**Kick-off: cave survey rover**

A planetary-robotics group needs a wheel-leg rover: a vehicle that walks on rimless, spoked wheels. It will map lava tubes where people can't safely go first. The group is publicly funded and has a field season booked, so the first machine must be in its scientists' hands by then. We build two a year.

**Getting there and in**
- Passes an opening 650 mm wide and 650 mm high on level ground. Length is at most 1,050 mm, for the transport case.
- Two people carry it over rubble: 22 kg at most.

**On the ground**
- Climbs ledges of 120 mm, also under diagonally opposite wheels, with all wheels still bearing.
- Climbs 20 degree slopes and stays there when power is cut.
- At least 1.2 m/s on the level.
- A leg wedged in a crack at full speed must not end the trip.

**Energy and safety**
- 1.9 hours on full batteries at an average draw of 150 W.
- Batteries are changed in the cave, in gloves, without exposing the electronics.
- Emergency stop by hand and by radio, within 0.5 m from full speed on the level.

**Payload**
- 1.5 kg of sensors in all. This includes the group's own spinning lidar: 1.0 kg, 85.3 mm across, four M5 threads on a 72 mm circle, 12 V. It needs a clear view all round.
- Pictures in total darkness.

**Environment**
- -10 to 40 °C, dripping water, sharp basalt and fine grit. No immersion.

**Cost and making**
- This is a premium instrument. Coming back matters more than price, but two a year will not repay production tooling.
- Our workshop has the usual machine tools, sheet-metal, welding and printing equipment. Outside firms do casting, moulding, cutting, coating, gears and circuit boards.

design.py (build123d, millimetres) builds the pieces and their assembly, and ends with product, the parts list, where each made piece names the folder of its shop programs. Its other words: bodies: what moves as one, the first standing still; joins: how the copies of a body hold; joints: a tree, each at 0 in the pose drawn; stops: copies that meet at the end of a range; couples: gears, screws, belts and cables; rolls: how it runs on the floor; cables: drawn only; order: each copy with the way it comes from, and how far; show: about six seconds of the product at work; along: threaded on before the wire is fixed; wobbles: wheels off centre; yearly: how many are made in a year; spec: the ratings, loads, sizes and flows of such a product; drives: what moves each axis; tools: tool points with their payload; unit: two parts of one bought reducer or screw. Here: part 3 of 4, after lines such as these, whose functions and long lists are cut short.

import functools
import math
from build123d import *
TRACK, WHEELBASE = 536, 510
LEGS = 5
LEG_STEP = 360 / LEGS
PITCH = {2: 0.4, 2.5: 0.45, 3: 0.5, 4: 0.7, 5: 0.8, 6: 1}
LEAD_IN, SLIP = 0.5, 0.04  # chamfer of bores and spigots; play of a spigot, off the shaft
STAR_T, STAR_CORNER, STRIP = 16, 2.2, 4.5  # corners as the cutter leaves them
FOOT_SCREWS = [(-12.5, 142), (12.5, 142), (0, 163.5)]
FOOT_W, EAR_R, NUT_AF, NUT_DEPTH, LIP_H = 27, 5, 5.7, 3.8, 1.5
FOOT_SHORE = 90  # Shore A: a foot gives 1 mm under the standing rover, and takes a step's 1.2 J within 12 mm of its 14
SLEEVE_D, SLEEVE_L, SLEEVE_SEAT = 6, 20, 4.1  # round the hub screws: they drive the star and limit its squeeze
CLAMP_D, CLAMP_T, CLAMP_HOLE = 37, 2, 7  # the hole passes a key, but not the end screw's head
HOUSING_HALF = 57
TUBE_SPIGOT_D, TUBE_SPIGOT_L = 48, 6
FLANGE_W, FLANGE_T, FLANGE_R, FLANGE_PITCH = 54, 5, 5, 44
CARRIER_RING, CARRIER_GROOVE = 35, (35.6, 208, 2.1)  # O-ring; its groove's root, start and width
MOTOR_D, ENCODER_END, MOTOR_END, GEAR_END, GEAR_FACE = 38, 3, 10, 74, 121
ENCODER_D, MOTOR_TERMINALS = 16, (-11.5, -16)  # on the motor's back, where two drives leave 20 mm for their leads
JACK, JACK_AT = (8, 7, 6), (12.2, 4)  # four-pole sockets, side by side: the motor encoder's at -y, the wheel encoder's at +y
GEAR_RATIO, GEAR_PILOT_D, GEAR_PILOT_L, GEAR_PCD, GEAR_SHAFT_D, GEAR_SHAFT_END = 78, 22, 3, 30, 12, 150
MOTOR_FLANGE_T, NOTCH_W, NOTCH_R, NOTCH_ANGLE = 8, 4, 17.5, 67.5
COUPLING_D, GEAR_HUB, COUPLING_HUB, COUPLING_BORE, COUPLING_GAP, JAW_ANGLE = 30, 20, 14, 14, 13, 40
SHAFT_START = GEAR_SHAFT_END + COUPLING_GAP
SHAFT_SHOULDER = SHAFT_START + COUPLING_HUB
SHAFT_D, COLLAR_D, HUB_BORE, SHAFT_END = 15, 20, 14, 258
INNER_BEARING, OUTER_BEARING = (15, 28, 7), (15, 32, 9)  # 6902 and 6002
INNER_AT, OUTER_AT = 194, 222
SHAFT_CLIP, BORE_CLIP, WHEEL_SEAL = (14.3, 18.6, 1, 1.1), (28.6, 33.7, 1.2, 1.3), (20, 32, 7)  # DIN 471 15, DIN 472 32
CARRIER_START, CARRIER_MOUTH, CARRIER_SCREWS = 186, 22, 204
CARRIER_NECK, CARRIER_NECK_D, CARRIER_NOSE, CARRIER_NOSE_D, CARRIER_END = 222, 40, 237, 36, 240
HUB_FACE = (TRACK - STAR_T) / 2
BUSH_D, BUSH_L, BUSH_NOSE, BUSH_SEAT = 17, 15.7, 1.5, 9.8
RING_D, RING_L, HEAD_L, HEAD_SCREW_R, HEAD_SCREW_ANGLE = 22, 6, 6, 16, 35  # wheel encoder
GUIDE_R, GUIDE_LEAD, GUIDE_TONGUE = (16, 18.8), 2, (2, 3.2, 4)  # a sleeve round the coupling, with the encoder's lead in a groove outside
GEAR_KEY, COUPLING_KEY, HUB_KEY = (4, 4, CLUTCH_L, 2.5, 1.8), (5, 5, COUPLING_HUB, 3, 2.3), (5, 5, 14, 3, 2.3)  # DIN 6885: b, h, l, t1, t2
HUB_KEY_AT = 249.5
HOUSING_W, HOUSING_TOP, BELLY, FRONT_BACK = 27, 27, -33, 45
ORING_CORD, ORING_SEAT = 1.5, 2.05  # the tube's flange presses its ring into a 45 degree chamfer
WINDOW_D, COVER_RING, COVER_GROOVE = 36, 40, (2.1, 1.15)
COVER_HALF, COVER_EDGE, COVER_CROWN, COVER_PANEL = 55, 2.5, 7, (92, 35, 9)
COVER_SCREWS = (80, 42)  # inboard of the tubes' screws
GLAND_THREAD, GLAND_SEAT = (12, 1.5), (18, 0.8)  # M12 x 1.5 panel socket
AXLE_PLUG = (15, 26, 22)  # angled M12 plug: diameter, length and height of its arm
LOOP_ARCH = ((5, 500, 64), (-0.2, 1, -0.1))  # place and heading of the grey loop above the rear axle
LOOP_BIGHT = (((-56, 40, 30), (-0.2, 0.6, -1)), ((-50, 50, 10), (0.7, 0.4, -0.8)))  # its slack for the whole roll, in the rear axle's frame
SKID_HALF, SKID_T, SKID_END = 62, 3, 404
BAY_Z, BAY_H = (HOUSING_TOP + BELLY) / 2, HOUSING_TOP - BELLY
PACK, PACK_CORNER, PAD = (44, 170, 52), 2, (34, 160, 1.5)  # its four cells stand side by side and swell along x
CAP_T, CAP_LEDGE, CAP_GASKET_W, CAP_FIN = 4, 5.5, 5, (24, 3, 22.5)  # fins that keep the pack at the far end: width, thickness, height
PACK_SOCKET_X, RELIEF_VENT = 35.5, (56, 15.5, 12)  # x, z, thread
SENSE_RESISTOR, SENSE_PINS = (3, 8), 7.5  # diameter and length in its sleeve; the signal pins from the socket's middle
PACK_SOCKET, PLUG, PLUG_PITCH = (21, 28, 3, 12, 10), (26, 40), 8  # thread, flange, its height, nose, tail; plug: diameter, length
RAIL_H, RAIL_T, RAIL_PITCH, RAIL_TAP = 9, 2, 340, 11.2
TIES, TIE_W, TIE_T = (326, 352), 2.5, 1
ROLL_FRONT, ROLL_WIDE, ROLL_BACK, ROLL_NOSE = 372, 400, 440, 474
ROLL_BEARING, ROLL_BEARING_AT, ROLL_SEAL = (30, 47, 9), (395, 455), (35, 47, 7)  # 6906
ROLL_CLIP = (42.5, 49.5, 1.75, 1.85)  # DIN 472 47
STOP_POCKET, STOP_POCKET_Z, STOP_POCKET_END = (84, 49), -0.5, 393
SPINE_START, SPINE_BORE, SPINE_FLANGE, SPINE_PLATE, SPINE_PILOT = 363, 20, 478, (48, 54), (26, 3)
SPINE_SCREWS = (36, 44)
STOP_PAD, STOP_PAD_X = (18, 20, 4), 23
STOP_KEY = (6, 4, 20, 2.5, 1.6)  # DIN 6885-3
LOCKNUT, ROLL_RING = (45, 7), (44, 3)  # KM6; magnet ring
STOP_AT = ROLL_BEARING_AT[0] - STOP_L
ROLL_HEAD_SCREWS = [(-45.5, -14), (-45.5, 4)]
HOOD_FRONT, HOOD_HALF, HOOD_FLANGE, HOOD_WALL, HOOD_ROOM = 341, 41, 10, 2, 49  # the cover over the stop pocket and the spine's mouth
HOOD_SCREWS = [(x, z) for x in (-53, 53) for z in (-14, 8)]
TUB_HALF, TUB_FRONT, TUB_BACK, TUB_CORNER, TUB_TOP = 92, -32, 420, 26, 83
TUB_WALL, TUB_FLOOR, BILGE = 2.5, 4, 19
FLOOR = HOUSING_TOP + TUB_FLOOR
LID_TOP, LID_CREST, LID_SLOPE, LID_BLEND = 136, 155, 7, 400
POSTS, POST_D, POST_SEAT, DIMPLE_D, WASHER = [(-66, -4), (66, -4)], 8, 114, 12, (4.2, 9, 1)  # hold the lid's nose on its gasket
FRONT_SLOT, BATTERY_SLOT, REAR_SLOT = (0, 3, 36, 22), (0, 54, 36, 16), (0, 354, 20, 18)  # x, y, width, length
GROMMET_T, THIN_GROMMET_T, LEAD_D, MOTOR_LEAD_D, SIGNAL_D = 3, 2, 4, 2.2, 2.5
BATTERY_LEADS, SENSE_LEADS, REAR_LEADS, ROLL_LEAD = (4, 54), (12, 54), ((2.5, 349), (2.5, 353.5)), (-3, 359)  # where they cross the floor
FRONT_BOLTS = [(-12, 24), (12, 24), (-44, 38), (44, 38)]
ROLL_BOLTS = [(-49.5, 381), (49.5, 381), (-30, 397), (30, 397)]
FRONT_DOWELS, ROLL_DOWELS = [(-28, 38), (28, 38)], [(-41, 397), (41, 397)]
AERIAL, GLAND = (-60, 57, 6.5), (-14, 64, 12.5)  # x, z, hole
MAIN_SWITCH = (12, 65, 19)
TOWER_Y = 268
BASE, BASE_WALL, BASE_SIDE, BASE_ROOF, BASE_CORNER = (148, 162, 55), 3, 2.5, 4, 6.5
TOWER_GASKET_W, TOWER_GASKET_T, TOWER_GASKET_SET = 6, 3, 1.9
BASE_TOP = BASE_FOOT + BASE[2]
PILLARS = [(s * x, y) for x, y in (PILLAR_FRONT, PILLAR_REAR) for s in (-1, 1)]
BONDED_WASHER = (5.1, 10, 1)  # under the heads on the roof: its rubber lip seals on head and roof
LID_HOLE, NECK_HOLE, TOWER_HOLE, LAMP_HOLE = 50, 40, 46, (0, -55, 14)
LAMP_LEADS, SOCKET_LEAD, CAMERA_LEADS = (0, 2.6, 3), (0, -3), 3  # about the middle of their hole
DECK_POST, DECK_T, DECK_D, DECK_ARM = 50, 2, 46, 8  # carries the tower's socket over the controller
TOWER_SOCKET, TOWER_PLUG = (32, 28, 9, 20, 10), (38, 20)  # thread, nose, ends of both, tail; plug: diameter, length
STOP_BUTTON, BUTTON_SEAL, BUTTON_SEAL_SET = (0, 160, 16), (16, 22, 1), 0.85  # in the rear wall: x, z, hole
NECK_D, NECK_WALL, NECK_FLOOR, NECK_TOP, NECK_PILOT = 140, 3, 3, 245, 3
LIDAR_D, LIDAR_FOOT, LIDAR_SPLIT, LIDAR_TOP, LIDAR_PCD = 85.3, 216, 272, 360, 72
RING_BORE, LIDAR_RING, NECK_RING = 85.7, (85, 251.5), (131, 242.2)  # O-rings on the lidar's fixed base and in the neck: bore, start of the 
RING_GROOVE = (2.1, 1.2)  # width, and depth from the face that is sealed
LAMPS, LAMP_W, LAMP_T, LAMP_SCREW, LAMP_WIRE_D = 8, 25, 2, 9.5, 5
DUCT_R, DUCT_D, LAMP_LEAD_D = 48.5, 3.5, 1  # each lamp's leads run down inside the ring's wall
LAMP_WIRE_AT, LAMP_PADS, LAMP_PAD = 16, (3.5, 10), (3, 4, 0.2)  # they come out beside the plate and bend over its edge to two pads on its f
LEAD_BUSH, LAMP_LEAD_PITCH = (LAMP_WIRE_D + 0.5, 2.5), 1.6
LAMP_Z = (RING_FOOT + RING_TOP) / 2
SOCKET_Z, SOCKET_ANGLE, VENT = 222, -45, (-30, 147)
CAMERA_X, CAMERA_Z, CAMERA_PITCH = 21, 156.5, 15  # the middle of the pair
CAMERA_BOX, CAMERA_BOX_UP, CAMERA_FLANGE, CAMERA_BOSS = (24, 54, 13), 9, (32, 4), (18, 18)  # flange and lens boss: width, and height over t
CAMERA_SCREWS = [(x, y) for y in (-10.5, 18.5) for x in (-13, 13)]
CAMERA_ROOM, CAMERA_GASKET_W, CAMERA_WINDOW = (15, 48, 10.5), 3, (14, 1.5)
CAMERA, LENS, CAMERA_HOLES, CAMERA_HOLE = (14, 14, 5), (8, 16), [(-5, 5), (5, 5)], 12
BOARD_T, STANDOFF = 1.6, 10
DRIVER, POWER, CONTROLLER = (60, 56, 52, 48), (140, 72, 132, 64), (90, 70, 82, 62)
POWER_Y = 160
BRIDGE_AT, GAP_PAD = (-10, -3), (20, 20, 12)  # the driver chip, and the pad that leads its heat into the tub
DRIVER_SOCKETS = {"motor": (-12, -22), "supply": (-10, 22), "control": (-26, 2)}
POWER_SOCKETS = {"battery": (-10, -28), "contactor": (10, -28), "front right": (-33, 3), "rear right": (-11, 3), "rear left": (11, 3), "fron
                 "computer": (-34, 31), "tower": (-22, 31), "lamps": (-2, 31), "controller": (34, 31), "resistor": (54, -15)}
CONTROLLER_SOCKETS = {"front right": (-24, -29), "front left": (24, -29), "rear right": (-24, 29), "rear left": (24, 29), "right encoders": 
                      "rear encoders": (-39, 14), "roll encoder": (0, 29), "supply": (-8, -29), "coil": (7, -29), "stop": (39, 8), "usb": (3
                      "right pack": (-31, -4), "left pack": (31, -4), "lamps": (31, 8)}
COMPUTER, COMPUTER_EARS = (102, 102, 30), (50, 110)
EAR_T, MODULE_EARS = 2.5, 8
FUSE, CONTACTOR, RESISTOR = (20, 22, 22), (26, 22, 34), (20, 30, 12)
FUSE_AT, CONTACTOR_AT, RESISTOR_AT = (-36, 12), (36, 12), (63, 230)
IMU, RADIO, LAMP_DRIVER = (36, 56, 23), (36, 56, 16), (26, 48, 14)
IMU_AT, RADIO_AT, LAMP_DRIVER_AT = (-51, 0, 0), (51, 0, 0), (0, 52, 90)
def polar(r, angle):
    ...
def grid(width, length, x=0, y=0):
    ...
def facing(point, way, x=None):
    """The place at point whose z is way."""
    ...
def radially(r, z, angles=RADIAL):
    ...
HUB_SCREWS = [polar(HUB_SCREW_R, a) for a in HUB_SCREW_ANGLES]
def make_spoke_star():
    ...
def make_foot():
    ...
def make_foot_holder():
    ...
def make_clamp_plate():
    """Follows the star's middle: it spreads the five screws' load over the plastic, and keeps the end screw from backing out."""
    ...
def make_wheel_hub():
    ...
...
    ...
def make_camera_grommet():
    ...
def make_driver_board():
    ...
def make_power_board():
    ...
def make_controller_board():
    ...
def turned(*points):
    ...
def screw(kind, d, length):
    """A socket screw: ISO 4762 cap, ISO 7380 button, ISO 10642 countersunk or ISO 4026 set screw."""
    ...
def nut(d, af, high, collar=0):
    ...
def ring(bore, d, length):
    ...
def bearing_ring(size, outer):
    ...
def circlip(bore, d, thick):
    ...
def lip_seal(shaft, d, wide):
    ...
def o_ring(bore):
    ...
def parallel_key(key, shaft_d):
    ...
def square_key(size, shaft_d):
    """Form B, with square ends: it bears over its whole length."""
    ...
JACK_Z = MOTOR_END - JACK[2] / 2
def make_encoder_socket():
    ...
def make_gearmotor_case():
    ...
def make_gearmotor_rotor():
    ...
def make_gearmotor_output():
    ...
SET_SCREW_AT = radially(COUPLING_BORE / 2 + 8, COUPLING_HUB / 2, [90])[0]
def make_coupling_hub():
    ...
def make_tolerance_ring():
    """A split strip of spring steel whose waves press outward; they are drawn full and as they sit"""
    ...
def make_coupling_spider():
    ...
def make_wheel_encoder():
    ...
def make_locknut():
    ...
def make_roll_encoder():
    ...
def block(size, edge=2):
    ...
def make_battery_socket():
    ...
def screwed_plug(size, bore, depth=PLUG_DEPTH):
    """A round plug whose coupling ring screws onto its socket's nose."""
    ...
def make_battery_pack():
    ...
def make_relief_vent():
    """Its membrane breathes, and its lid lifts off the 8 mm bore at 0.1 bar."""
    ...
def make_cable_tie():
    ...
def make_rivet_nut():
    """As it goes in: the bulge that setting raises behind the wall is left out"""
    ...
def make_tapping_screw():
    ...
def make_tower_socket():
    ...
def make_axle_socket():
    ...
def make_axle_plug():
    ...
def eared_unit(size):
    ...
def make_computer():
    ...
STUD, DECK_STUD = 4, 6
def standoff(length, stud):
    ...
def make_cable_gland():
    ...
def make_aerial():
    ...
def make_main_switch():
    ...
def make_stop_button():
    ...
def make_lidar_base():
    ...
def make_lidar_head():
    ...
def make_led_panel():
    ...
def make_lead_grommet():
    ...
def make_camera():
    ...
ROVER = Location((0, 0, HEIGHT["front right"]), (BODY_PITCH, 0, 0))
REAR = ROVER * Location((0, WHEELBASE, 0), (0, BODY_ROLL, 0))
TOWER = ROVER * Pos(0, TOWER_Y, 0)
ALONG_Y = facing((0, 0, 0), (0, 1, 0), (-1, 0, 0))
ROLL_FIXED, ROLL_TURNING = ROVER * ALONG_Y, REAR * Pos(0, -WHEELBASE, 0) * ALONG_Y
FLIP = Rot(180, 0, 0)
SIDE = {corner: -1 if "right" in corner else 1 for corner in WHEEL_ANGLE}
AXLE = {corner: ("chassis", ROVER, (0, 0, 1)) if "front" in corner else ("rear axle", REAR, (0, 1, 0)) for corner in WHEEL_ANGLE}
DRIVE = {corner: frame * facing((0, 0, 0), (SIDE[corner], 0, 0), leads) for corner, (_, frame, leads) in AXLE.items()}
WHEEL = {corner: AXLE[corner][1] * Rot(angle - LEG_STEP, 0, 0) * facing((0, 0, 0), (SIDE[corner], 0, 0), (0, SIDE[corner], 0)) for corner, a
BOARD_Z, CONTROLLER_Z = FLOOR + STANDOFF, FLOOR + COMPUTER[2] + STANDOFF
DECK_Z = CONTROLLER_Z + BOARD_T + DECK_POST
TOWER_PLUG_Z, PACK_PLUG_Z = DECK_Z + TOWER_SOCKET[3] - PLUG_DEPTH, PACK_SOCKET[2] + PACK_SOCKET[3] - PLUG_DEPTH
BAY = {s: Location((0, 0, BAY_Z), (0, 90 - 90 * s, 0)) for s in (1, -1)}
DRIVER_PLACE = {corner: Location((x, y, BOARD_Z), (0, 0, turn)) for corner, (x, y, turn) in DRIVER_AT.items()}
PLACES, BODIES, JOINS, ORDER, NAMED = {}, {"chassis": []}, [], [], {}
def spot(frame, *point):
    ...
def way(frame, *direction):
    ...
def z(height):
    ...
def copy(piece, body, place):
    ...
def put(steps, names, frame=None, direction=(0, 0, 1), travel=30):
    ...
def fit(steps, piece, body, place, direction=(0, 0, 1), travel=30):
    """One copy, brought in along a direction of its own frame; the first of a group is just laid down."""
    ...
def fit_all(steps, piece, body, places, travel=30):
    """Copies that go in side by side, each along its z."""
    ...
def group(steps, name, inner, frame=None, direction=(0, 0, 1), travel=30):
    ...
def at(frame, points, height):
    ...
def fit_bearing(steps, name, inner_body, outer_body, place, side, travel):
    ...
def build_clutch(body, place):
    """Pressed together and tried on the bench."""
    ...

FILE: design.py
def build_drive(corner):
    """The cartridge goes in first, its encoder's lead ahead of it through the empty tube; the motor then slides in along that lead, which lies in its flange's open notch."""
    fixed, turning, drive, wheel = AXLE[corner][0], corner + " wheel", DRIVE[corner], WHEEL[corner]
    motor, spindle, cartridge, steps = [], [], [], []
    output, tube = wheel * Rot(0, 0, 90), drive * Rot(0, 0, 90 * ("rear" in corner))
    NAMED[corner] = [copy("Gearmotor case", fixed, drive), copy("Gearmotor rotor", corner + " rotor", drive), copy("Gearmotor output", turning, output)]
    put(motor, NAMED[corner])
    fit(motor, "Motor flange", fixed, drive)
    fit_all(motor, "Cap screw M3x10", fixed, at(drive, GEAR_SCREWS, FLANGE_SEAT - GEAR_SCREW_SEAT))
    hub = output * z(GEAR_SHAFT_END - GEAR_HUB)
    fit(motor, "Gearhead key", turning, hub, (1, 0, 0), 10)
    track, clutch = build_clutch(turning, hub)
    group(motor, corner + " clutch", clutch, hub, travel=25)
    JOINS.append([track, NAMED[corner][2], "glue"])  # retaining compound; the key takes the torque

    shaft = fit(spindle, "Output shaft", turning, wheel)
    fit_bearing(spindle, "Outer bearing", turning, fixed, wheel * z(OUTER_AT), -1, 80)
    fit(spindle, "Bearing spacer", turning, wheel * z(INNER_AT + INNER_BEARING[2]), (0, 0, -1), 70)
    fit_bearing(spindle, "Inner bearing", turning, fixed, wheel * z(INNER_AT), -1, 45)
    JOINS.append([fit(spindle, "Shaft circlip", turning, wheel * z(INNER_AT - SHAFT_CLIP[2]), (0, 0, -1), 35), shaft, "snap"])
    carrier = fit(cartridge, "Bearing carrier", fixed, drive)
    group(cartridge, corner + " spindle", spindle, drive, travel=90)
    JOINS.append([fit(cartridge, "Bore circlip", fixed, drive * z(COLLAR_AT)), carrier, "snap"])
    JOINS.append([fit(cartridge, "Wheel seal", fixed, drive * z(CARRIER_END - WHEEL_SEAL[2])), carrier, "press"])
    JOINS.append([fit(cartridge, "Wheel magnet ring", turning, wheel * z(CARRIER_START - RING_L - 1), (0, 0, -1)), shaft, "glue"])
    fit(cartridge, "Wheel encoder", fixed, drive * z(CARRIER_START - HEAD_L), (0, 0, -1))
    fit_all(cartridge, "Cap screw M2x10", fixed, [p * FLIP for p in at(drive, HEAD_SCREWS, CARRIER_START - HEAD_L)])
    fit(cartridge, "Coupling key", turning, wheel * z(SHAFT_START), (1, 0, 0), 10)
    fit(cartridge, "Coupling hub", turning, wheel * z(SHAFT_SHOULDER) * FLIP, travel=25)
    fit(cartridge, "Set screw M4x8", turning, wheel * z(SHAFT_SHOULDER) * FLIP * SET_SCREW_AT, travel=12)
    fit(cartridge, "Coupling spider", turning, wheel * z(GEAR_SHAFT_END), (0, 0, -1), 20)
    fit(cartridge, "Lead guide", fixed, drive * Rot(0, 0, NOTCH_ANGLE), (0, 0, -1), 45)
    fit(cartridge, "Carrier O-ring", fixed, drive * z(CARRIER_GROOVE[1] + CARRIER_GROOVE[2] / 2), (0, 0, -1), 85)

    shell = fit(steps, "Axle tube", fixed, tube)
    group(steps, corner + " cartridge", cartridge, drive, travel=95)
    group(steps, corner + " motor", motor, drive, (0, 0, -1), 120)
    JOINS.append([fit(steps, "Encoder socket", fixed, drive * Pos(*JACK_AT, JACK_Z), (0, 0, -1), 15), NAMED[corner][0], "glue"])
    for place, name in zip(TUBE_SCREWS, 2 * ["Countersunk screw M3x8"] + 2 * ["Countersunk screw M3x6"]):
        JOINS.append([fit(steps, name, fixed, tube * place, travel=12), shell, "glue"])  # thread sealant, under the head too: these screws lie inboard of the carrier's O-ring
    fit(steps, "Tube O-ring", fixed, drive * z(HOUSING_HALF - 0.4 * ORING_CORD), (0, 0, -1), 60)
    fit(steps, "Hub key", turning, wheel * z(HUB_KEY_AT - HUB_KEY[2] / 2), (1, 0, 0), 10)
    hub = fit(steps, "Wheel hub", turning, wheel)
    JOINS.extend([pin, hub, "glue"] for pin in fit_all(steps, "Drive sleeve", turning, at(wheel, HUB_SCREWS, HUB_FACE - SLEEVE_SEAT)))  # retaining compound
    fit(steps, "Clamp bush", turning, wheel * z(HUB_FACE))
    JOINS.append([fit(steps, "Cap screw M6x25", turning, wheel * z(HUB_FACE + BUSH_SEAT)), shaft, "glue"])  # thread locker
    return steps


def build_wheel(corner):
    body, middle, steps = corner + " wheel", WHEEL[corner] * z(TRACK / 2), []
    legs = [middle * Rot(0, 0, k * LEG_STEP) for k in range(LEGS)]
    other = [frame * Rot(0, 180, 0) for frame in legs]
    fit(steps, "Spoke star", body, middle)
    inner = fit_all(steps, "Foot holder", body, other)
    NAMED[body] = fit_all(steps, "Foot", body, legs)
    outer = fit_all(steps, "Foot holder", body, legs)
    JOINS.extend([foot, holder, "glue"] for foot, holder in zip(2 * NAMED[body], inner + outer))  # a foot comes off its leg with both holders
    fit_all(steps, "Locknut M3", body, [p for frame in other for p in at(frame, FOOT_SCREWS, FOOT_W / 2 - NUT_DEPTH)])
    fit_all(steps, "Cap screw M3x25", body, [p for frame in legs for p in at(frame, FOOT_SCREWS, FOOT_W / 2 - NUT_DEPTH)])
    return steps


def build_axle(steps, end, body, frame):
    for corner in (end + " right", end + " left"):
        group(steps, corner + " drive", build_drive(corner), DRIVE[corner], travel=70)
        fit_all(steps, "Cap screw M4x12", body, at(DRIVE[corner], grid(FLANGE_PITCH, FLANGE_PITCH), HOUSING_HALF + FLANGE_T))
    face = frame * COVER_FACE.location
    fit(steps, "Cover O-ring", body, face * z(ORING_CORD / 2 - COVER_GROOVE[1]))
    fit(steps, end.capitalize() + " cover", body, face)
    fit_all(steps, "Button screw M3x8", body, at(face, grid(*COVER_SCREWS), COVER_EDGE))
    return face


def fit_board(steps, piece, place, size, fastener="Button screw M3x6"):
    posts = grid(*size[2:])
    fit_all(steps, "Standoff", "chassis", at(place, posts, -STANDOFF), 70)
    fit(steps, piece, "chassis", place, travel=70)
    fit_all(steps, fastener, "chassis", at(place, posts, BOARD_T), 70)


def fit_unit(steps, piece, place, holes):
    fit(steps, piece, "chassis", place, travel=70)
    fit_all(steps, "Button screw M3x6", "chassis", at(place, holes, EAR_T), 70)


def fit_in_panel(steps, piece, its_nut, place, wall):
    name = fit(steps, piece, "chassis", place, travel=45)
    fit(steps, its_nut, "chassis", place * z(-wall) * FLIP, travel=36)
    return name


def fit_grommet(steps, piece, wall, place, side=1):
    JOINS.append([fit(steps, piece, "chassis", place, (0, 0, side), 70), wall, "glue"])


def fit_dowels(steps, housing, points):
    JOINS.extend([pin, housing, "press"] for pin in fit_all(steps, "Dowel", "chassis", at(ROVER, points, HOUSING_TOP - 6.5)))


def build_rear_end():
    axle, steps, turning = [], [], ROLL_TURNING
    fit(axle, "Rear housing", "rear axle", REAR * Rot(0, 0, 180))
    fit(axle, "Spine", "rear axle", turning, (0, 0, -1))
    fit_all(axle, "Button screw M5x12", "rear axle", [p * FLIP for p in at(turning, grid(*SPINE_SCREWS), SPINE_FLANGE)])
    face = build_axle(axle, "rear", "rear axle", REAR * Rot(0, 0, 180))
    for piece in ("Axle socket", "Axle plug"):
        fit(axle, piece, "rear axle", face * z(COVER_CROWN - GLAND_SEAT[1]))

    housing = fit(steps, "Roll housing", "chassis", ROVER)
    fit_dowels(steps, housing, ROLL_DOWELS)
    for s in (-1, 1):
        pad = ROVER * Pos(s * STOP_PAD_X, STOP_POCKET_END - STOP_PAD[1] / 2 - 0.5, STOP_POCKET_Z - STOP_POCKET[1] / 2)
        JOINS.append([fit(steps, "Stop pad", "chassis", pad, (0, -1, 0)), housing, "glue"])
    fit_bearing(steps, "Roll bearing", "rear axle", "chassis", ROLL_FIXED * z(ROLL_BEARING_AT[0]), 1, 90)
    fit(steps, "Roll spacer", "rear axle", turning * z(ROLL_BEARING_AT[0] + ROLL_BEARING[2]), travel=80)
    fit_bearing(steps, "Roll bearing", "rear axle", "chassis", ROLL_FIXED * z(ROLL_BEARING_AT[1]), 1, 30)
    JOINS.append([fit(steps, "Roll circlip", "chassis", ROLL_FIXED * z(SPINE_SHOULDER)), housing, "snap"])
    JOINS.append([fit(steps, "Roll seal", "chassis", ROLL_FIXED * z(ROLL_NOSE - ROLL_SEAL[2])), housing, "press"])
    group(steps, "rear axle", axle, turning, travel=120)
    fit(steps, "Stop key", "rear axle", turning * z(STOP_AT) * Rot(0, 0, 90), (0, 0, -1), 40)
    fit(steps, "Stop collar", "rear axle", turning * z(STOP_AT), (0, 0, -1), 40)
    fit(steps, "Roll magnet ring", "rear axle", turning * z(STOP_AT - ROLL_RING[1]), (0, 0, -1))
    fit(steps, "Roll locknut", "rear axle", turning * z(STOP_AT - ROLL_RING[1] - LOCKNUT[1]), (0, 0, -1))
    fit(steps, "Roll encoder", "chassis", ROVER, (0, -1, 0))
    fit_all(steps, "Button screw M3x8", "chassis", [ROVER * facing((x, ROLL_FRONT - 3, h), (0, -1, 0)) for x, h in ROLL_HEAD_SCREWS])
    fit(steps, "Roll cover", "chassis", ROVER, (0, -1, 0))
    fit_all(steps, "Button screw M3x16", "chassis", [ROVER * facing((x, ROLL_FRONT - HOOD_FLANGE, h), (0, -1, 0)) for x, h in HOOD_SCREWS])
    return steps


def build_lamps():
    """Wired on the bench, where both ends of each duct are in reach; silicone then covers each pair of pads."""
    steps = []
    lamp_ring = fit(steps, "Lamp ring", "chassis", TOWER)
    for piece, (_, start) in (("Lidar O-ring", LIDAR_RING), ("Neck O-ring", NECK_RING)):
        fit(steps, piece, "chassis", TOWER * z(start + RING_GROOVE[0] / 2), (0, 0, -1))
    for place, beside in zip(LAMPS_AT, LAMP_WIRES_AT):
        JOINS.append([fit(steps, "Lead grommet", "chassis", TOWER * beside * z(-LEAD_BUSH[1])), lamp_ring, "press"])
        fit(steps, "LED panel", "chassis", TOWER * place)
        fit_all(steps, "Button screw M2.5x8", "chassis", at(TOWER * place, LAMP_SCREWS, LAMP_T))
    return steps


def build_tower():
    steps, eyes, roof = [], [], TOWER * z(BASE_TOP - BASE_ROOF)
    base = fit(steps, "Tower base", "chassis", TOWER)
    fit(steps, "Tower neck", "chassis", TOWER)
    fit(steps, "Service socket", "chassis", TOWER * SOCKET_AT)
    fit(steps, "Lidar riser", "chassis", TOWER, travel=60)
    put(steps, [copy("Lidar base", "chassis", TOWER), copy("Lidar head", "lidar head", TOWER * Rot(0, 0, 45))], TOWER, travel=40)
    fit_all(steps, "Cap screw M5x35", "chassis", [p * FLIP for p in at(roof, LIDAR_SCREWS, 0)], 90)
    group(steps, "lamps", build_lamps(), TOWER, travel=130)
    for place in radially(NECK_D / 2, RING_SCREW_Z):
        fit(steps, "Countersunk screw M3x6", "chassis", TOWER * place, travel=12)
    for piece, size, (x, y, turn) in (("Inertial unit", IMU, IMU_AT), ("Radio", RADIO, RADIO_AT), ("Lamp driver", LAMP_DRIVER, LAMP_DRIVER_AT)):
        fit_unit(steps, piece, roof * Location((x, y, 0), (0, 0, turn)) * FLIP, ears(size, 0, 0))
    fit(steps, "Button seal", "chassis", TOWER * STOP_BUTTON_AT)
    fit_in_panel(steps, "Stop button", "Button nut", TOWER * STOP_BUTTON_AT * z(BUTTON_SEAL_SET), BASE_WALL + BUTTON_SEAL_SET)
    fit(steps, "Vent plug", "chassis", TOWER * BASE_FRONT.location * Pos(*VENT))
    box = TOWER * CAMERA_AT
    fit_grommet(steps, "Lamp grommet", base, roof * Pos(*LAMP_HOLE[:2]), -1)
    fit_grommet(steps, "Camera grommet", base, box * Rot(0, 0, 90) * z(-BASE_WALL))
    fit_all(steps, "Camera", "chassis", [box * place for place in CAMERAS_AT])
    fit_all(steps, "Cap screw M2x8", "chassis", [p for place in CAMERAS_AT for p in at(box * place, CAMERA_HOLES, CAMERA[2])])
    cover = fit(eyes, "Camera housing", "chassis", box)
    JOINS.append([fit(eyes, "Camera window", "chassis", box * z(CAMERA_BOSS[1] - CAMERA_WINDOW[1])), cover, "glue"])  # silicone, on the ledge and all round its edge
    JOINS.append([fit(eyes, "Camera gasket", "chassis", box * Pos(0, CAMERA_BOX_UP, (TOWER_GASKET_SET - TOWER_GASKET_T) * 0.7), (0, 0, -1)), cover, "glue"])
    group(steps, "camera cover", eyes, box)
    fit_all(steps, "Button screw M2.5x8", "chassis", at(box, CAMERA_SCREWS, CAMERA_FLANGE[1]))
    return steps


def build_drawer(side):
    steps, contents, cap, bay = [], [], [], ROVER * BAY[side]
    middle = PACK_END - PACK[1] / 2
    seat, case = bay * Pos(PACK_X, middle, 0), fit(steps, "Battery case", "chassis", bay)
    JOINS.append([pad := copy("Swelling pad", "chassis", bay * facing((ROOM_IN, middle, 0), (1, 0, 0), (0, 0, 1))), case, "glue"])
    steps.append({"put": [pad], "path": [[15 * v for v in way(bay, 1, 0, 0)], [200 * v for v in way(bay, 0, -1, 0)]]})
    pack = fit(contents, "Battery pack", "chassis", seat)
    JOINS.extend([fit(contents, "Battery pad", "chassis", place * z(PACK[2] / 2)), pack, "glue"] for place in (seat, seat * FLIP))
    group(steps, f"pack {side:+}", contents, bay, (0, -1, 0), 200)
    lid = fit(cap, "Battery cap", "chassis", bay)
    socket = fit_in_panel(cap, "Battery socket", "Battery socket nut", bay * PACK_SOCKET_AT, CAP_T)
    fit_in_panel(cap, "Relief vent", "Vent nut", bay * RELIEF_VENT_AT, CAP_T)
    tail = bay * PACK_SOCKET_AT * Pos(-SENSE_PINS, 0, -CAP_T - PACK_SOCKET[4]) * FLIP
    JOINS.append([fit(cap, "Sense resistor", "chassis", tail), socket, "glue"])  # soldered into the sense pin's cup, and potted there
    JOINS.append([fit(cap, "Battery gasket", "chassis", bay * Plane.XZ.offset(-CAP_BACK).location * FLIP), lid, "glue"])
    group(steps, f"cap {side:+}", cap, bay, (0, -1, 0))
    fit_all(steps, "Tapping screw", "chassis", at(bay * CAP_FACE.location, CAP_SCREWS_AT, 0))
    fit(steps, "Battery plug", "chassis", bay * PACK_SOCKET_AT * z(PACK_PLUG_Z), travel=15)
    rail = fit(steps, "Battery rail", "chassis", bay * RAIL_AT)
    for y in TIES:
        JOINS.append([tie := copy("Cable tie", "chassis", bay * Pos(0, y, 0)), rail, "tie"])
        steps.append({"put": [tie], "in_place": "tied"})
    return steps


def build_rover():
    front, keel, deck, lid, down = [], [], [], [], (0, 0, -1)
    tub = fit(ORDER, "Tub", "chassis", ROVER)
    fit_all(ORDER, "Lid post", "chassis", at(ROVER, POSTS, 0), 70)
    fit_all(ORDER, "Pillar", "chassis", at(ROVER, PILLARS_AT, 0), 70)
    fit_all(ORDER, "Countersunk screw M4x12", "chassis", [p * FLIP for p in at(ROVER, PILLARS_AT + POSTS, HOUSING_TOP)])
    fit_dowels(front, fit(front, "Front housing", "chassis", ROVER), FRONT_DOWELS)
    build_axle(front, "front", "chassis", ROVER)
    group(ORDER, "front axle", front, ROVER, down)
    group(ORDER, "rear end", build_rear_end(), ROVER, down)
    fit_all(ORDER, "Cap screw M5x14", "chassis", at(ROVER, FRONT_BOLTS + ROLL_BOLTS, FLOOR), 80)
    tube = fit(keel, "Keel", "chassis", ROVER)
    for places in (KEEL_NUTS[:len(KEEL_AT)], KEEL_NUTS[len(KEEL_AT):]):
        JOINS.extend([insert, tube, "crimp"] for insert in fit_all(keel, "Rivet nut", "chassis", [ROVER * place for place in places]))
    group(ORDER, "keel", keel, ROVER, down)
    fit_all(ORDER, "Countersunk screw M4x12", "chassis", at(ROVER, KEEL_AT, FLOOR), 80)
    fit(ORDER, "Skid plate", "chassis", ROVER * z(BELLY - SKID_T), down)
    fit_all(ORDER, "Countersunk screw M4x10", "chassis", [p * FLIP for p in at(ROVER, SKID_SCREWS, BELLY - SKID_T)])
    fit_unit(ORDER, "Brake resistor", ROVER * Pos(*RESISTOR_AT, FLOOR), ears(RESISTOR, 0, 0))
    fit_unit(ORDER, "Main fuse", ROVER * Pos(*FUSE_AT, FLOOR), ears(FUSE, 0, 0))
    fit_unit(ORDER, "Contactor", ROVER * Pos(*CONTACTOR_AT, FLOOR), ears(CONTACTOR, 0, 0))
    fit_unit(ORDER, "Computer", TOWER * z(FLOOR), grid(*COMPUTER_EARS))
    for piece in ("Battery grommet", "Rear grommet"):
        fit_grommet(ORDER, piece, tub, ROVER * z(FLOOR - GROMMET_T))
    aerial, gland, switch = (ROVER * Pos(x, TUB_BACK, h) * ALONG_Y for x, h, _ in (AERIAL, GLAND, MAIN_SWITCH))
    fit_in_panel(ORDER, "Aerial", "Aerial nut", aerial, TUB_WALL)
    fit_in_panel(ORDER, "Cable gland", "Gland nut", gland, TUB_WALL)
    for place in DRIVER_PLACE.values():
        JOINS.append([fit(ORDER, "Gap pad", "chassis", ROVER * place * Pos(*BRIDGE_AT, -(STANDOFF + GAP_PAD[2]) / 2), travel=70), tub, "glue"])  # its own tack
        fit_board(ORDER, "Driver board", ROVER * place, DRIVER)
    fit_board(ORDER, "Power board", ROVER * Pos(0, POWER_Y, BOARD_Z), POWER)
    fit_board(ORDER, "Controller board", TOWER * z(CONTROLLER_Z), CONTROLLER, "Deck standoff")
    fit(deck, "Socket deck", "chassis", TOWER * z(DECK_Z))
    fit(deck, "Tower socket", "chassis", TOWER * z(DECK_Z), down)
    fit(deck, "Tower socket nut", "chassis", TOWER * z(DECK_Z + DECK_T))
    group(ORDER, "deck", deck, ROVER)
    fit_all(ORDER, "Button screw M3x6", "chassis", at(TOWER, grid(*CONTROLLER[2:]), DECK_Z + DECK_T))
    fit_in_panel(ORDER, "Main switch", "Switch nut", switch, TUB_WALL)
    fit(ORDER, "Lid gasket", "chassis", ROVER * z(TUB_TOP), travel=90)
    shell = fit(lid, "Lid", "chassis", ROVER)
    JOINS.append([fit(lid, "Tower gasket", "chassis", TOWER * z(LID_TOP - (TOWER_GASKET_T - TOWER_GASKET_SET) / 4)), shell, "glue"])
    group(ORDER, "lid", lid, ROVER, travel=90)
    fit_all(ORDER, "Sealing washer", "chassis", at(ROVER, POSTS, POST_SEAT))
    fit_all(ORDER, "Button screw M4x8", "chassis", at(ROVER, POSTS, POST_SEAT + WASHER[2]))
    fit(ORDER, "Tower plug", "chassis", TOWER * z(TOWER_PLUG_Z))  # on the tower's leads; meanwhile the tower stands on the lid, ahead of its place
    group(ORDER, "tower", build_tower(), ROVER)
    fit_all(ORDER, "Bonded washer", "chassis", at(TOWER, PILLARS, BASE_TOP))
    fit_all(ORDER, "Cap screw M5x65", "chassis", at(TOWER, PILLARS, BASE_TOP + BONDED_WASHER[2]), 70)
    for side, bay in BAY.items():
        group(ORDER, f"drawer {side:+}", build_drawer(side), ROVER * bay, (1, 0, 0), 70)
        fit_all(ORDER, "Button screw M4x25", "chassis", at(ROVER * bay * RAIL_AT, RAIL_SCREWS, RAIL_T))
    for corner, wheel in WHEEL.items():
        group(ORDER, corner + " wheel", build_wheel(corner), wheel)
        fit(ORDER, "Clamp plate", corner + " wheel", wheel * z(HUB_FACE + STAR_T))
        fit_all(ORDER, "Button screw M4x30", corner + " wheel", at(wheel, HUB_SCREWS, HUB_FACE + STAR_T + CLAMP_T))


build_rover()


def laid(piece, shape):
    return [place * shape for place in PLACES[piece]]


# ---- Harness
# The leads on the tower's plug and on the packs' plugs have 150 mm to spare, those behind a cap or cover 60 mm; they are drawn by the shortest way
def along(d, *corners, body="chassis", frame=ROVER):
    """Points and headings of a cable that runs straight between corners and bends round each at over three diameters."""
    p = [Vector(c) for c in corners]
    ways = [(b - a).normalized() for a, b in zip(p, p[1:])]
    stops = [(p[0], ways[0])]
    for corner, before, after in zip(p[1:], ways, ways[1:]):
        reach = max(3.3 * d * math.tan(math.radians(before.get_angle(after)) / 2), d)
        stops += [(corner - before * reach, before), (corner + after * reach, after)]
    return [[body, spot(frame, *point), way(frame, *heading)] for point, heading in [*stops, (p[-1], ways[-1])]]


def cable(d, colour, *runs):
    return {"d": d, "finish": colour + " rubber", "through": [point for run in runs for point in run]}


def lead(d, colour, *corners, **where):
    return cable(d, colour, along(d, *corners, **where))


def over(d, colour, start, end, level, *via):
    """A lead that leaves one socket upright, crosses at a level and enters the other upright."""
    return lead(d, colour, start, (*start[:2], level), *((x, y, level) for x, y in via), (*end[:2], level), end)


def driver(corner, name):
    return tuple((DRIVER_PLACE[corner] * Pos(*DRIVER_SOCKETS[name], BOARD_T)).position)


def power(name, pin=0):
    return POWER_SOCKETS[name][0] + pin, POWER_Y + POWER_SOCKETS[name][1], BOARD_Z + BOARD_T


def control(name, pin=0):
    return CONTROLLER_SOCKETS[name][0], TOWER_Y + CONTROLLER_SOCKETS[name][1] + pin, CONTROLLER_Z + BOARD_T


def computer(x, end):
    return x, TOWER_Y + end * (COMPUTER[1] / 2 - 6), FLOOR + COMPUTER[2]


AXLE_SEAT = HOUSING_W + COVER_CROWN - GLAND_SEAT[1]
AXLE_TAIL = AXLE_SEAT - 8


def drive_leads(corner):
    """The motor's two cores leave its back along the axle and turn in the gap between the two drives; the encoders are plugged in through the slot or the window."""
    s, body, motor, supply, beside = SIDE[corner], AXLE[corner][0], driver(corner, "motor"), driver(corner, "supply"), MOTOR_D / 2 + 1.6
    run = ((GUIDE_LEAD_R, CARRIER_START - HEAD_L), (GUIDE_LEAD_R, FLANGE_SEAT - 1.5), (beside, GEAR_FACE + 0.5), (beside, JACK_Z - 1.5))
    cables = [lead(GUIDE_LEAD, "black", *((*polar(r, NOTCH_ANGLE), h) for r, h in run), (JACK_AT[0] - 2, JACK_AT[1] + JACK[1] / 2, JACK_Z - 1.5), body=body, frame=DRIVE[corner])]
    for k, (colour, terminal, (x, y)) in enumerate(zip(("red", "black"), MOTOR_TERMINALS, REAR_LEADS[::-s])):
        d, j, middle = MOTOR_LEAD_D, 2 * k - 1, s * ENCODER_END / 2
        pin, jack = (motor[0] + j * 2.5, *motor[1:]), j * JACK_AT[1]
        if "front" in corner:
            lane, level, socket = FRONT_SLOT[1] + s * (5 + 3 * k), 63.5 - 1.5 * s * j, control(corner.split()[1] + " encoders")
            cables += [lead(d, colour, (s * MOTOR_END, -s * terminal, 0), (middle, -s * terminal, 0), (middle, lane, 17), (middle, lane, level), (middle, 28, level), (*pin[:2], level), pin),
                       over(SIGNAL_D, "black", (s * JACK_Z, jack, JACK_AT[0]), (socket[0], socket[1] + jack, socket[2]), 104 - 3 * k, (s * 30, 50), (s * 30, 232))]
        else:
            lane, level = -s * (3.5 + 3 * k), 57.5 + 1.5 * s * j
            cables += [cable(d, colour, along(d, (s * MOTOR_END, 0, s * terminal), (middle, 0, s * terminal), (middle, -17, lane), (middle, SPINE_SHOULDER - WHEELBASE, lane), body=body, frame=REAR),
                             along(d, (s * x, STOP_AT, lane), (s * x, y, lane), (s * x, y, level), (s * 18, y, level), (*pin[:2], level), pin)),
                       lead(1.2, "black", (s * 2.5, AXLE_TAIL, j * 2.5), (s * 2.5, AXLE_TAIL - 1.7, j * 2.5), (s * JACK_Z, 18, jack), (s * JACK_Z, JACK_AT[0], jack), body=body, frame=REAR)]
    if "front" in corner:
        return [*cables, over(LEAD_D, "red", power(corner), supply, 76), over(4, "grey", driver(corner, "control"), control(corner), 94, (s * 24, 190))]
    return [*cables, over(LEAD_D, "red", power(corner), supply, 82, (s * 65, 185), (s * 65, supply[1])), over(4, "grey", driver(corner, "control"), control(corner), 94)]


def roll_leads():
    bus, roll, (x, h, _), plug = control("rear encoders"), control("roll encoder"), GLAND, AXLE_SEAT + AXLE_PLUG[2]
    loop = [["chassis", spot(ROVER, *LOOP_ARCH[0]), way(ROVER, *LOOP_ARCH[1])], *(["rear axle", spot(REAR, *place), way(REAR, *heading)] for place, heading in LOOP_BIGHT),
            ["rear axle", spot(REAR, -AXLE_PLUG[1], plug, 0), way(REAR, 1, 0, 0)]]
    return [cable(6, "light grey", along(6, bus, (*bus[:2], 108), (-23, 336, 108), (-22, 372, 100), (x, 398, h), (x, TUB_BACK + 24, h)), loop),
            lead(SIGNAL_D, "black", (-30, ROLL_FRONT - 3, 4), (-30, ROLL_LEAD[1], 4), (*ROLL_LEAD, 12), (*ROLL_LEAD, 106), (*roll[:2], 106), roll)]

def supply_leads():
    cables, (x, slot), fuse, relay = [], BATTERY_LEADS, FLOOR + FUSE[2], FLOOR + CONTACTOR[2]
    end, tail, cells, pole = CAP_FRONT - PACK_PLUG_Z - PLUG[1], CAP_BACK + PACK_SOCKET[4], PACK_END - PACK[1], PACK_SOCKET_X
    low, high, sense, tap = BAY_Z - PLUG_PITCH / 2, BAY_Z + PLUG_PITCH / 2, pole + SENSE_PINS, pole - SENSE_PINS
    (sx, sz, _), plus, minus = MAIN_SWITCH, power("battery", 3.6), power("battery", -3.6)
    for s, name, colours in ((-1, "right pack", ("black", "red")), (1, "left pack", ("red", "black"))):
        cables += [lead(d, colour, (s * u, tail, h), (s * u, cells, h)) for d, colour, u, h in ((LEAD_D, colours[0], pole, low), (LEAD_D, colours[1], pole, high), (SIGNAL_D, "white", sense, BAY_Z))]
        cables.append(lead(1, "red", (s * tap, tail + SENSE_RESISTOR[1], BAY_Z), (s * tap, cells, BAY_Z)))
        hole = s * SENSE_LEADS[0], slot
        cables.append(lead(SIGNAL_D, "white", (s * sense, end, BAY_Z), (s * sense, end - 10, BAY_Z), (s * sense, slot, 12), (*hole, 12), (*hole, 108), (*control(name)[:2], 108), control(name)))
    return [*cables,
            lead(LEAD_D, "red", (-pole, end, low), (-pole, slot + 6, low), (pole, slot + 6, low), (pole, end, low)),
            lead(LEAD_D, "red", (-pole, end, high), (-pole, slot, high), (-x, slot, high), (-x, slot, 80), (FUSE_AT[0], FUSE_AT[1] + 6, 80), (FUSE_AT[0], FUSE_AT[1] + 6, fuse)),
            lead(LEAD_D, "red", (FUSE_AT[0], FUSE_AT[1] - 6, fuse), (FUSE_AT[0], FUSE_AT[1] - 6, 88), (71, 60, 88), (71, 352, 88), (sx + 4, 374, sz + 3), (sx + 4, TUB_BACK - 26, sz + 3)),
            lead(LEAD_D, "red", (sx - 4, TUB_BACK - 26, sz), (sx - 4, 368, sz), (72, 352, 70), (72, plus[1] + 8, 70), (20, plus[1] + 8, 70), (*plus[:2], 70), plus),
            lead(LEAD_D, "black", (pole, end, high), (pole, slot, high), (x, slot, high), (x, slot, 70), (*minus[:2], 70), minus),
            *(over(LEAD_D, "red", power("contactor", s * 3.6), (CONTACTOR_AT[0] + s * 6, CONTACTOR_AT[1] + 4, relay), 82, (29 + s * 4, 104)) for s in (-1, 1)),
            over(LEAD_D, "red", power("resistor"), (*RESISTOR_AT, FLOOR + RESISTOR[2]), 66), over(SIGNAL_D, "blue", control("coil"), (CONTACTOR_AT[0], CONTACTOR_AT[1] - 6, relay), 97),
            over(4, "red", power("computer"), computer(-30, -1), 78), over(3, "red", power("controller"), control("supply"), 84), over(3, "black", control("usb"), computer(32, 1), 88)]


def through_plug(d, colour, pin, start, level, *onward):
    """Two leads that meet in the tower's plug: one from a socket in the tub, and one that goes on in the tower, about its axis."""
    top = (*pin, TOWER_PLUG_Z + TOWER_PLUG[1])
    return [over(d, colour, start, (pin[0], TOWER_Y + pin[1], DECK_Z - TOWER_SOCKET[4]), level),
            lead(d, colour, top, (*pin, onward[0][2] if onward else LIDAR_FOOT), *onward, frame=TOWER)]


def tower_leads():
    radio, imu, lamps, port = RADIO_AT[0] - RADIO[0] / 2, IMU_AT[0] + IMU[0] / 2, LAMP_DRIVER_AT[1] - LAMP_DRIVER[0] / 2, BASE_TOP - BASE_ROOF - 9
    (ax, az, _), hole, button = AERIAL, (LAMP_HOLE[0] + SOCKET_LEAD[0], LAMP_HOLE[1] + SOCKET_LEAD[1]), spot(STOP_BUTTON_AT, 0, 0, BUTTON_SEAL_SET - 36)
    socket, coax = [(*polar(NECK_D / 2 - depth, SOCKET_ANGLE), SOCKET_Z) for depth in (18, 10)], (6.5, 8.5)
    cables = [*through_plug(6, "black", (0, 0), computer(-18, 1), 92),
              *through_plug(3, "red", (-6, -3), power("tower"), 88),
              *through_plug(4, "blue", (7, 3), computer(22, 1), 88, (radio, 3, port)),
              *through_plug(SIGNAL_D, "yellow", (10.5, -2.5), control("stop", -2), 102, (radio, -2.5, port)),
              *through_plug(SIGNAL_D, "yellow", (1.5, 10.5), control("stop", 2), 98, (0, button[1] - 10, button[2] + 4), (0, button[1] - 4, button[2]), button),
              *through_plug(3, "black", (-7.5, 8), computer(-32, 1), 100, (imu, 8, port - 4)),
              *through_plug(3, "red", (-10, 2), power("lamps"), 96, (-10, lamps, port)),
              *through_plug(SIGNAL_D, "orange", (-2.5, 9), control("lamps"), 84, (-2.5, lamps, port)),
              *through_plug(SIGNAL_D, "blue", (-2, -10), computer(-10, -1), 102, (-20, -46, 174), (*hole, 174), (*hole, SOCKET_Z), *socket)]
    for pin, x, h in (((3, -9), 10, CAMERA_Z + CAMERA_LEADS), ((7, -7), 22, CAMERA_Z - CAMERA_LEADS)):
        cables += through_plug(SIGNAL_D, "black", pin, computer(x, -1), 102, (CAMERA_X, -35, h + 14), (CAMERA_X, -62, h), (CAMERA_X, -BASE[1] / 2, h))
    return [*cables, lead(SIGNAL_D, "black", (*coax, TOWER_PLUG_Z + TOWER_PLUG[1]), (*coax, port), (radio, coax[1], port), frame=TOWER),
            lead(SIGNAL_D, "black", (ax, TUB_BACK - 10, az), (ax, TUB_BACK - 20, az), (ax, TUB_BACK - 20, 118), (-20, 345, 118), (coax[0], 320, 100), (coax[0], TOWER_Y + coax[1], 100),
                 (coax[0], TOWER_Y + coax[1], DECK_Z - TOWER_SOCKET[4]))]


def lamp_leads():
    """Two strings, each of every second panel. All links lie in the neck, round the lidar's fixed base and under the ring's seal."""
    def down(k, side, level):
        lamp, off = LAMPS_AT[k - 2], LAMP_WIRE_AT - side * LAMP_LEAD_PITCH / 2
        pad = side * LAMP_PADS[0], LAMP_PADS[1], LAMP_T + LAMP_PAD[2] + LAMP_LEAD_D / 2
        return [spot(lamp, *point) for point in (pad, (0, off, 2 * LAMP_T + 0.3), (0, off, -LAMP_WIRE_L), (level - LAMP_Z, off, -LAMP_WIRE_L))]

    def passing(k, level):
        return *polar(DUCT_R + 6, LAMP_ANGLES[k - 2] - DUCT_TURN), level

    x, y, split = LAMP_HOLE[0] + LAMP_LEADS[0], LAMP_HOLE[1] + LAMP_LEADS[1], SOCKET_Z - 4
    start = (18, LAMP_DRIVER_AT[1], BASE_TOP - BASE_ROOF - LAMP_DRIVER[2])
    cables = [lead(LAMP_LEADS[2], "white", start, (*start[:2], 159), (22, 0, 159), (x, y, 159), (x, y, split), frame=TOWER)]
    for k in range(LAMPS - 2):
        level = RING_ROOF - 6 - 4 * (k % 2)
        cables.append(lead(LAMP_LEAD_D, "white", *down(k, 1, level), passing(k + 1, level), *down(k + 2, -1, level)[::-1], frame=TOWER))
    for k, side, second in ((0, -1, 0), (1, -1, 1), (LAMPS - 1, 1, 0), (LAMPS - 2, 1, 1)):
        core, level = (x - 0.6 * side, y + 0.6 - 1.2 * second), SOCKET_Z + 3 - 2 * second
        round_base = [passing(k + 1, level)] if k == LAMPS - 2 else []
        cables.append(lead(LAMP_LEAD_D, "white", (*core, split), (*core, level), *round_base, *down(k, side, level + 8)[::-1], frame=TOWER))
    return cables


def harness():
    return [*(one for corner in SIDE for one in drive_leads(corner)), *roll_leads(), *supply_leads(), *tower_leads(), *lamp_leads()]


if __name__ == "__main__":
    assembly = Compound(children=[
        *laid("Tub", make_tub()),  # Tub
        *laid("Lid", make_lid()),  # Lid
        *laid("Lid gasket", make_lid_gasket()),  # Lid gasket
        *laid("Lid post", make_lid_post()),  # Lid post
        *laid("Skid plate", make_skid_plate()),  # Skid plate
        *laid("Keel", make_keel()),  # Keel
        *laid("Front housing", make_front_housing()),  # Front housing
        *laid("Rear housing", make_rear_housing()),  # Rear housing
        *laid("Front cover", make_front_cover()),  # Front cover
        *laid("Rear cover", make_rear_cover()),  # Rear cover
        *laid("Axle tube", make_axle_tube()),  # Axle tube
        *laid("Motor flange", make_motor_flange()),  # Motor flange
        *laid("Slip sleeve", make_slip_sleeve()),  # Slip sleeve
        *laid("Gearhead hub", make_gearhead_hub()),  # Gearhead hub
        *laid("Bearing carrier", make_bearing_carrier()),  # Bearing carrier
        *laid("Bearing spacer", make_bearing_spacer()),  # Bearing spacer
        *laid("Output shaft", make_output_shaft()),  # Output shaft
        *laid("Wheel hub", make_wheel_hub()),  # Wheel hub
        *laid("Clamp bush", make_clamp_bush()),  # Clamp bush
        *laid("Clamp plate", make_clamp_plate()),  # Clamp plate
        *laid("Lead guide", make_lead_guide()),  # Lead guide
        *laid("Spoke star", make_spoke_star()),  # Spoke star
        *laid("Foot", make_foot()),  # Foot
        *laid("Foot holder", make_foot_holder()),  # Foot holder
        *laid("Roll housing", make_roll_housing()),  # Roll housing
        *laid("Roll cover", make_roll_cover()),  # Roll cover
        *laid("Spine", make_spine()),  # Spine
        *laid("Roll spacer", make_roll_spacer()),  # Roll spacer
        *laid("Stop collar", make_stop_collar()),  # Stop collar
        *laid("Stop pad", make_stop_pad()),  # Stop pad
        *laid("Battery case", make_battery_case()),  # Battery case
        *laid("Battery cap", make_battery_cap()),  # Battery cap
        *laid("Battery gasket", make_battery_gasket()),  # Battery gasket
        *laid("Battery pad", make_battery_pad()),  # Battery pad
        *laid("Swelling pad", make_swelling_pad()),  # Swelling pad
        *laid("Battery rail", make_battery_rail()),  # Battery rail
        *laid("Tower gasket", make_tower_gasket()),  # Tower gasket
        *laid("Pillar", make_pillar()),  # Pillar
        *laid("Socket deck", make_socket_deck()),  # Socket deck
        *laid("Tower base", make_tower_base()),  # Tower base
        *laid("Tower neck", make_tower_neck()),  # Tower neck
        *laid("Lidar riser", make_lidar_riser()),  # Lidar riser
        *laid("Lamp ring", make_lamp_ring()),  # Lamp ring
        *laid("Camera housing", make_camera_housing()),  # Camera housing
        *laid("Camera window", make_camera_window()),  # Camera window
        *laid("Camera gasket", make_camera_gasket()),  # Camera gasket
        *laid("Battery grommet", make_battery_grommet()),  # Battery grommet
        *laid("Rear grommet", make_rear_grommet()),  # Rear grommet
        *laid("Lamp grommet", make_lamp_grommet()),  # Lamp grommet
        *laid("Camera grommet", make_camera_grommet()),  # Camera grommet
        *laid("Driver board", make_driver_board()),  # Driver board
        *laid("Power board", make_power_board()),  # Power board
        *laid("Controller board", make_controller_board()),  # Controller board
        *laid("Gearmotor case", make_gearmotor_case()),  # Gearmotor case
        *laid("Gearmotor rotor", make_gearmotor_rotor()),  # Gearmotor rotor
        *laid("Gearmotor output", make_gearmotor_output()),  # Gearmotor output
        *laid("Tolerance ring", make_tolerance_ring()),  # Tolerance ring
        *laid("Coupling hub", make_coupling_hub()),  # Coupling hub
        *laid("Coupling spider", make_coupling_spider()),  # Coupling spider
        *laid("Gearhead key", square_key(GEAR_KEY, GEAR_SHAFT_D)),  # Gearhead key
        *laid("Coupling key", square_key(COUPLING_KEY, COUPLING_BORE)),  # Coupling key
        *laid("Hub key", parallel_key(HUB_KEY, HUB_BORE)),  # Hub key
        *laid("Stop key", parallel_key(STOP_KEY, ROLL_BEARING[0])),  # Stop key
        *laid("Drive sleeve", ring(4.3, SLEEVE_D - SLIP, SLEEVE_L)),  # Drive sleeve
        *laid("Outer bearing inner ring", bearing_ring(OUTER_BEARING, False)),  # Outer bearing inner ring
        *laid("Outer bearing outer ring", bearing_ring(OUTER_BEARING, True)),  # Outer bearing outer ring
        *laid("Inner bearing inner ring", bearing_ring(INNER_BEARING, False)),  # Inner bearing inner ring
        *laid("Inner bearing outer ring", bearing_ring(INNER_BEARING, True)),  # Inner bearing outer ring
        *laid("Roll bearing inner ring", bearing_ring(ROLL_BEARING, False)),  # Roll bearing inner ring
        *laid("Roll bearing outer ring", bearing_ring(ROLL_BEARING, True)),  # Roll bearing outer ring
        *laid("Shaft circlip", circlip(*SHAFT_CLIP[:3])),  # Shaft circlip
        *laid("Bore circlip", circlip(*BORE_CLIP[:3])),  # Bore circlip
        *laid("Roll circlip", circlip(*ROLL_CLIP[:3])),  # Roll circlip
        *laid("Wheel seal", lip_seal(*WHEEL_SEAL)),  # Wheel seal
        *laid("Roll seal", lip_seal(*ROLL_SEAL)),  # Roll seal
        *laid("Tube O-ring", o_ring(TUBE_SPIGOT_D)),  # Tube O-ring
        *laid("Carrier O-ring", o_ring(CARRIER_RING)),  # Carrier O-ring
        *laid("Cover O-ring", o_ring(COVER_RING)),  # Cover O-ring
        *laid("Lidar O-ring", o_ring(LIDAR_RING[0])),  # Lidar O-ring
        *laid("Neck O-ring", o_ring(NECK_RING[0])),  # Neck O-ring
        *laid("Wheel magnet ring", ring(SHAFT_D + SLIP, RING_D, RING_L)),  # Wheel magnet ring
        *laid("Wheel encoder", make_wheel_encoder()),  # Wheel encoder
        *laid("Encoder socket", make_encoder_socket()),  # Encoder socket
        *laid("Roll magnet ring", ring(ROLL_BEARING[0], *ROLL_RING)),  # Roll magnet ring
        *laid("Roll encoder", make_roll_encoder()),  # Roll encoder
        *laid("Roll locknut", make_locknut()),  # Roll locknut
        *laid("Dowel", turned((0, 0), (3.2, 0), (4, 0.4), (4, 9.6), (3.2, 10), (0, 10))),  # Dowel
        *laid("Rivet nut", make_rivet_nut()),  # Rivet nut
        *laid("Cable tie", make_cable_tie()),  # Cable tie
        *laid("Battery socket", make_battery_socket()),  # Battery socket
        *laid("Battery socket nut", nut(PACK_SOCKET[0], 24, 4)),  # Battery socket nut
        *laid("Battery plug", screwed_plug(PLUG, PACK_SOCKET[0])),  # Battery plug
        *laid("Relief vent", make_relief_vent()),  # Relief vent
        *laid("Vent nut", nut(RELIEF_VENT[2], 15, 3)),  # Vent nut
        *laid("Sense resistor", turned((0, 0), (SENSE_RESISTOR[0], 0), SENSE_RESISTOR, (0, SENSE_RESISTOR[1]))),  # Sense resistor
        *laid("Tower socket", make_tower_socket()),  # Tower socket
        *laid("Tower socket nut", nut(TOWER_SOCKET[0], 36, 5)),  # Tower socket nut
        *laid("Tower plug", screwed_plug(TOWER_PLUG, TOWER_SOCKET[1])),  # Tower plug
        *laid("Axle socket", make_axle_socket()),  # Axle socket
        *laid("Axle plug", make_axle_plug()),  # Axle plug
        *laid("Gap pad", block(GAP_PAD, 0.5)),  # Gap pad
        *laid("Sealing washer", ring(*WASHER)),  # Sealing washer
        *laid("Bonded washer", ring(*BONDED_WASHER)),  # Bonded washer
        *laid("Battery pack", make_battery_pack()),  # Battery pack
        *laid("Main fuse", eared_unit(FUSE)),  # Main fuse
        *laid("Contactor", eared_unit(CONTACTOR)),  # Contactor
        *laid("Brake resistor", eared_unit(RESISTOR)),  # Brake resistor
        *laid("Computer", make_computer()),  # Computer
        *laid("Standoff", standoff(STANDOFF, STUD)),  # Standoff
        *laid("Deck standoff", standoff(DECK_POST, DECK_STUD)),  # Deck standoff
        *laid("Main switch", make_main_switch()),  # Main switch
        *laid("Switch nut", nut(19, 22, 3)),  # Switch nut
        *laid("Stop button", make_stop_button()),  # Stop button
        *laid("Button seal", ring(*BUTTON_SEAL)),  # Button seal
        *laid("Button nut", nut(16, 19, 4)),  # Button nut
        *laid("Aerial", make_aerial()),  # Aerial
        *laid("Aerial nut", nut(6.35, 8, 2)),  # Aerial nut
        *laid("Cable gland", make_cable_gland()),  # Cable gland
        *laid("Gland nut", nut(12, 18, 6)),  # Gland nut
        *laid("Lidar base", make_lidar_base()),  # Lidar base
        *laid("Lidar head", make_lidar_head()),  # Lidar head
        *laid("LED panel", make_led_panel()),  # LED panel
        *laid("Lead grommet", make_lead_grommet()),  # Lead grommet
        *laid("Lamp driver", eared_unit(LAMP_DRIVER)),  # Lamp driver
        *laid("Inertial unit", eared_unit(IMU)),  # Inertial unit
        *laid("Radio", eared_unit(RADIO)),  # Radio
        *laid("Camera", make_camera()),  # Camera
        *laid("Service socket", turned((0, -10), (12, -10), (12, 0), (18, 0), (18, 3), (15, 3), (15, 7), (12, 8), (0, 8))),  # Service socket
        *laid("Vent plug", turned((0, -4), (5, -4), (5, 0), (7.5, 0), (7.5, 2), (6, 3), (0, 3))),  # Vent plug
        *laid("Locknut M3", nut(3, 5.5, 2.4, 1.6)),  # Locknut M3
        *laid("Button screw M2.5x8", screw("ISO7380", 2.5, 8)),  # Button screw M2.5x8
        *laid("Button screw M3x6", screw("ISO7380", 3, 6)),  # Button screw M3x6
        *laid("Button screw M3x8", screw("ISO7380", 3, 8)),  # Button screw M3x8
        *laid("Button screw M3x16", screw("ISO7380", 3, 16)),  # Button screw M3x16
        *laid("Button screw M4x25", screw("ISO7380", 4, 25)),  # Button screw M4x25
        *laid("Button screw M4x30", screw("ISO7380", 4, 30)),  # Button screw M4x30
        *laid("Button screw M4x8", screw("ISO7380", 4, 8)),  # Button screw M4x8
        *laid("Button screw M5x12", screw("ISO7380", 5, 12)),  # Button screw M5x12
        *laid("Cap screw M2x8", screw("ISO4762", 2, 8)),  # Cap screw M2x8
        *laid("Cap screw M2x10", screw("ISO4762", 2, 10)),  # Cap screw M2x10
        *laid("Cap screw M3x10", screw("ISO4762", 3, 10)),  # Cap screw M3x10
        *laid("Cap screw M3x25", screw("ISO4762", 3, 25)),  # Cap screw M3x25
        *laid("Cap screw M4x12", screw("ISO4762", 4, 12)),  # Cap screw M4x12
        *laid("Cap screw M5x14", screw("ISO4762", 5, 14)),  # Cap screw M5x14
        *laid("Cap screw M5x35", screw("ISO4762", 5, 35)),  # Cap screw M5x35
        *laid("Cap screw M5x65", screw("ISO4762", 5, 65)),  # Cap screw M5x65
        *laid("Cap screw M6x25", screw("ISO4762", 6, 25)),  # Cap screw M6x25
        *laid("Countersunk screw M3x6", screw("ISO10642", 3, 6)),  # Countersunk screw M3x6
        *laid("Countersunk screw M3x8", screw("ISO10642", 3, 8)),  # Countersunk screw M3x8
        *laid("Countersunk screw M4x10", screw("ISO10642", 4, 10)),  # Countersunk screw M4x10
        *laid("Countersunk screw M4x12", screw("ISO10642", 4, 12)),  # Countersunk screw M4x12
        *laid("Set screw M4x8", screw("ISO4026", 4, 8)),  # Set screw M4x8
        *laid("Tapping screw", make_tapping_screw()),  # Tapping screw
    ])


def made(folder, material, finish, **more):
    return {"folder": folder, "material": material, "finish": finish, **more}


def bought(name, finish, grams, material=None, threads=None, **more):
    return {"bought": name, "finish": finish, "grams": grams, **({"material": material} if material else {}), **({"threads": threads} if threads else {}), **more}


def female(d, mouth, depth, pitch=None):
    return {"male": False, "d": d, "pitch": pitch or PITCH[d], "from": list(mouth), "to": [*mouth[:2], mouth[2] + depth]}


def male(d, length, pitch=None, top=0):
    return {"male": True, "d": d, "pitch": pitch or PITCH[d], "from": [0, 0, top], "to": [0, 0, top - length]}


def hinge(name, on, moves, frame, point, axis, **more):
    return {"name": name, "type": "hinge", "on": on, "moves": moves, "at": spot(frame, *point), "axis": way(frame, *axis), **more}


GEARMOTOR = f"planetary gearbox {GEAR_RATIO}:1 on DC motor 24 V 110 W with encoder, 38 mm"
LIDAR = "spinning lidar sensor, 32 beams, with its motor, 12 V 12 W"
MOTOR_NM, MOTOR_RPM, GEAR_EFFICIENCY, PEAK_NM = 0.157, 5800, 0.9, 16  # the peak is the controller's limit of 5.8 A
WHEEL_NM = math.floor(10 * MOTOR_NM * GEAR_RATIO * GEAR_EFFICIENCY) / 10

product = {
    "name": "Wheel-leg cave rover",
    "yearly": 2,
    "pieces": {
        "Tub": made("tub", "aluminium 6061-T6", "aluminium"),
        "Lid": made("lid", "ASA", "#cfd0cb plastic"),
        "Lid gasket": made("lid_gasket", "foam", "light grey rubber"),
        "Lid post": made("lid_post", "aluminium 6061-T6", "aluminium"),
        "Skid plate": made("skid_plate", "aluminium 5052-H32", "aluminium"),
        "Keel": made("keel", "aluminium 6063-T6", "aluminium"),
        "Front housing": made("front_housing", "aluminium 6061-T6", "aluminium"),
        "Rear housing": made("rear_housing", "aluminium 6061-T6", "aluminium"),
        "Front cover": made("front_cover", "aluminium 6061-T6", "aluminium"),
        "Rear cover": made("rear_cover", "aluminium 6061-T6", "aluminium"),
        "Axle tube": made("axle_tube", "aluminium 6061-T6", "aluminium"),
        "Motor flange": made("motor_flange", "aluminium 6061-T6", "aluminium"),
        "Slip sleeve": made("slip_sleeve", "alloy steel 42CrMo4", "steel"),
        "Gearhead hub": made("gearhead_hub", "aluminium 7075-T6", "aluminium"),
        "Bearing carrier": made("bearing_carrier", "aluminium 6061-T6", "aluminium"),
        "Bearing spacer": made("bearing_spacer", "aluminium 6061-T6", "aluminium"),
        "Output shaft": made("output_shaft", "stainless steel 303", "stainless steel"),
        "Wheel hub": made("wheel_hub", "aluminium 7075-T6", "aluminium"),
        "Clamp bush": made("clamp_bush", "aluminium 6061-T6", "aluminium"),
        "Clamp plate": made("clamp_plate", "aluminium 5052-H32", "black paint"),
        "Lead guide": made("lead_guide", "PA12", "white plastic"),
        "Spoke star": made("spoke_star", "acetal (POM)", "#c4bfb8 plastic"),
        "Foot": made("foot", "rubber", "#d2b78c plastic", shore_a=FOOT_SHORE),
        "Foot holder": made("foot_holder", "resin", "#2f86a6 plastic"),
        "Roll housing": made("roll_housing", "aluminium 6061-T6", "black paint"),
        "Roll cover": made("roll_cover", "PA12", "black plastic"),
        "Spine": made("spine", "aluminium 7075-T6", "aluminium", threads=[{"male": True, "d": ROLL_BEARING[0], "pitch": 1.5, "from": [0, 0, SPINE_START], "to": [0, 0, SPINE_THREAD_END]}]),
        "Roll spacer": made("roll_spacer", "aluminium 6061-T6", "aluminium"),
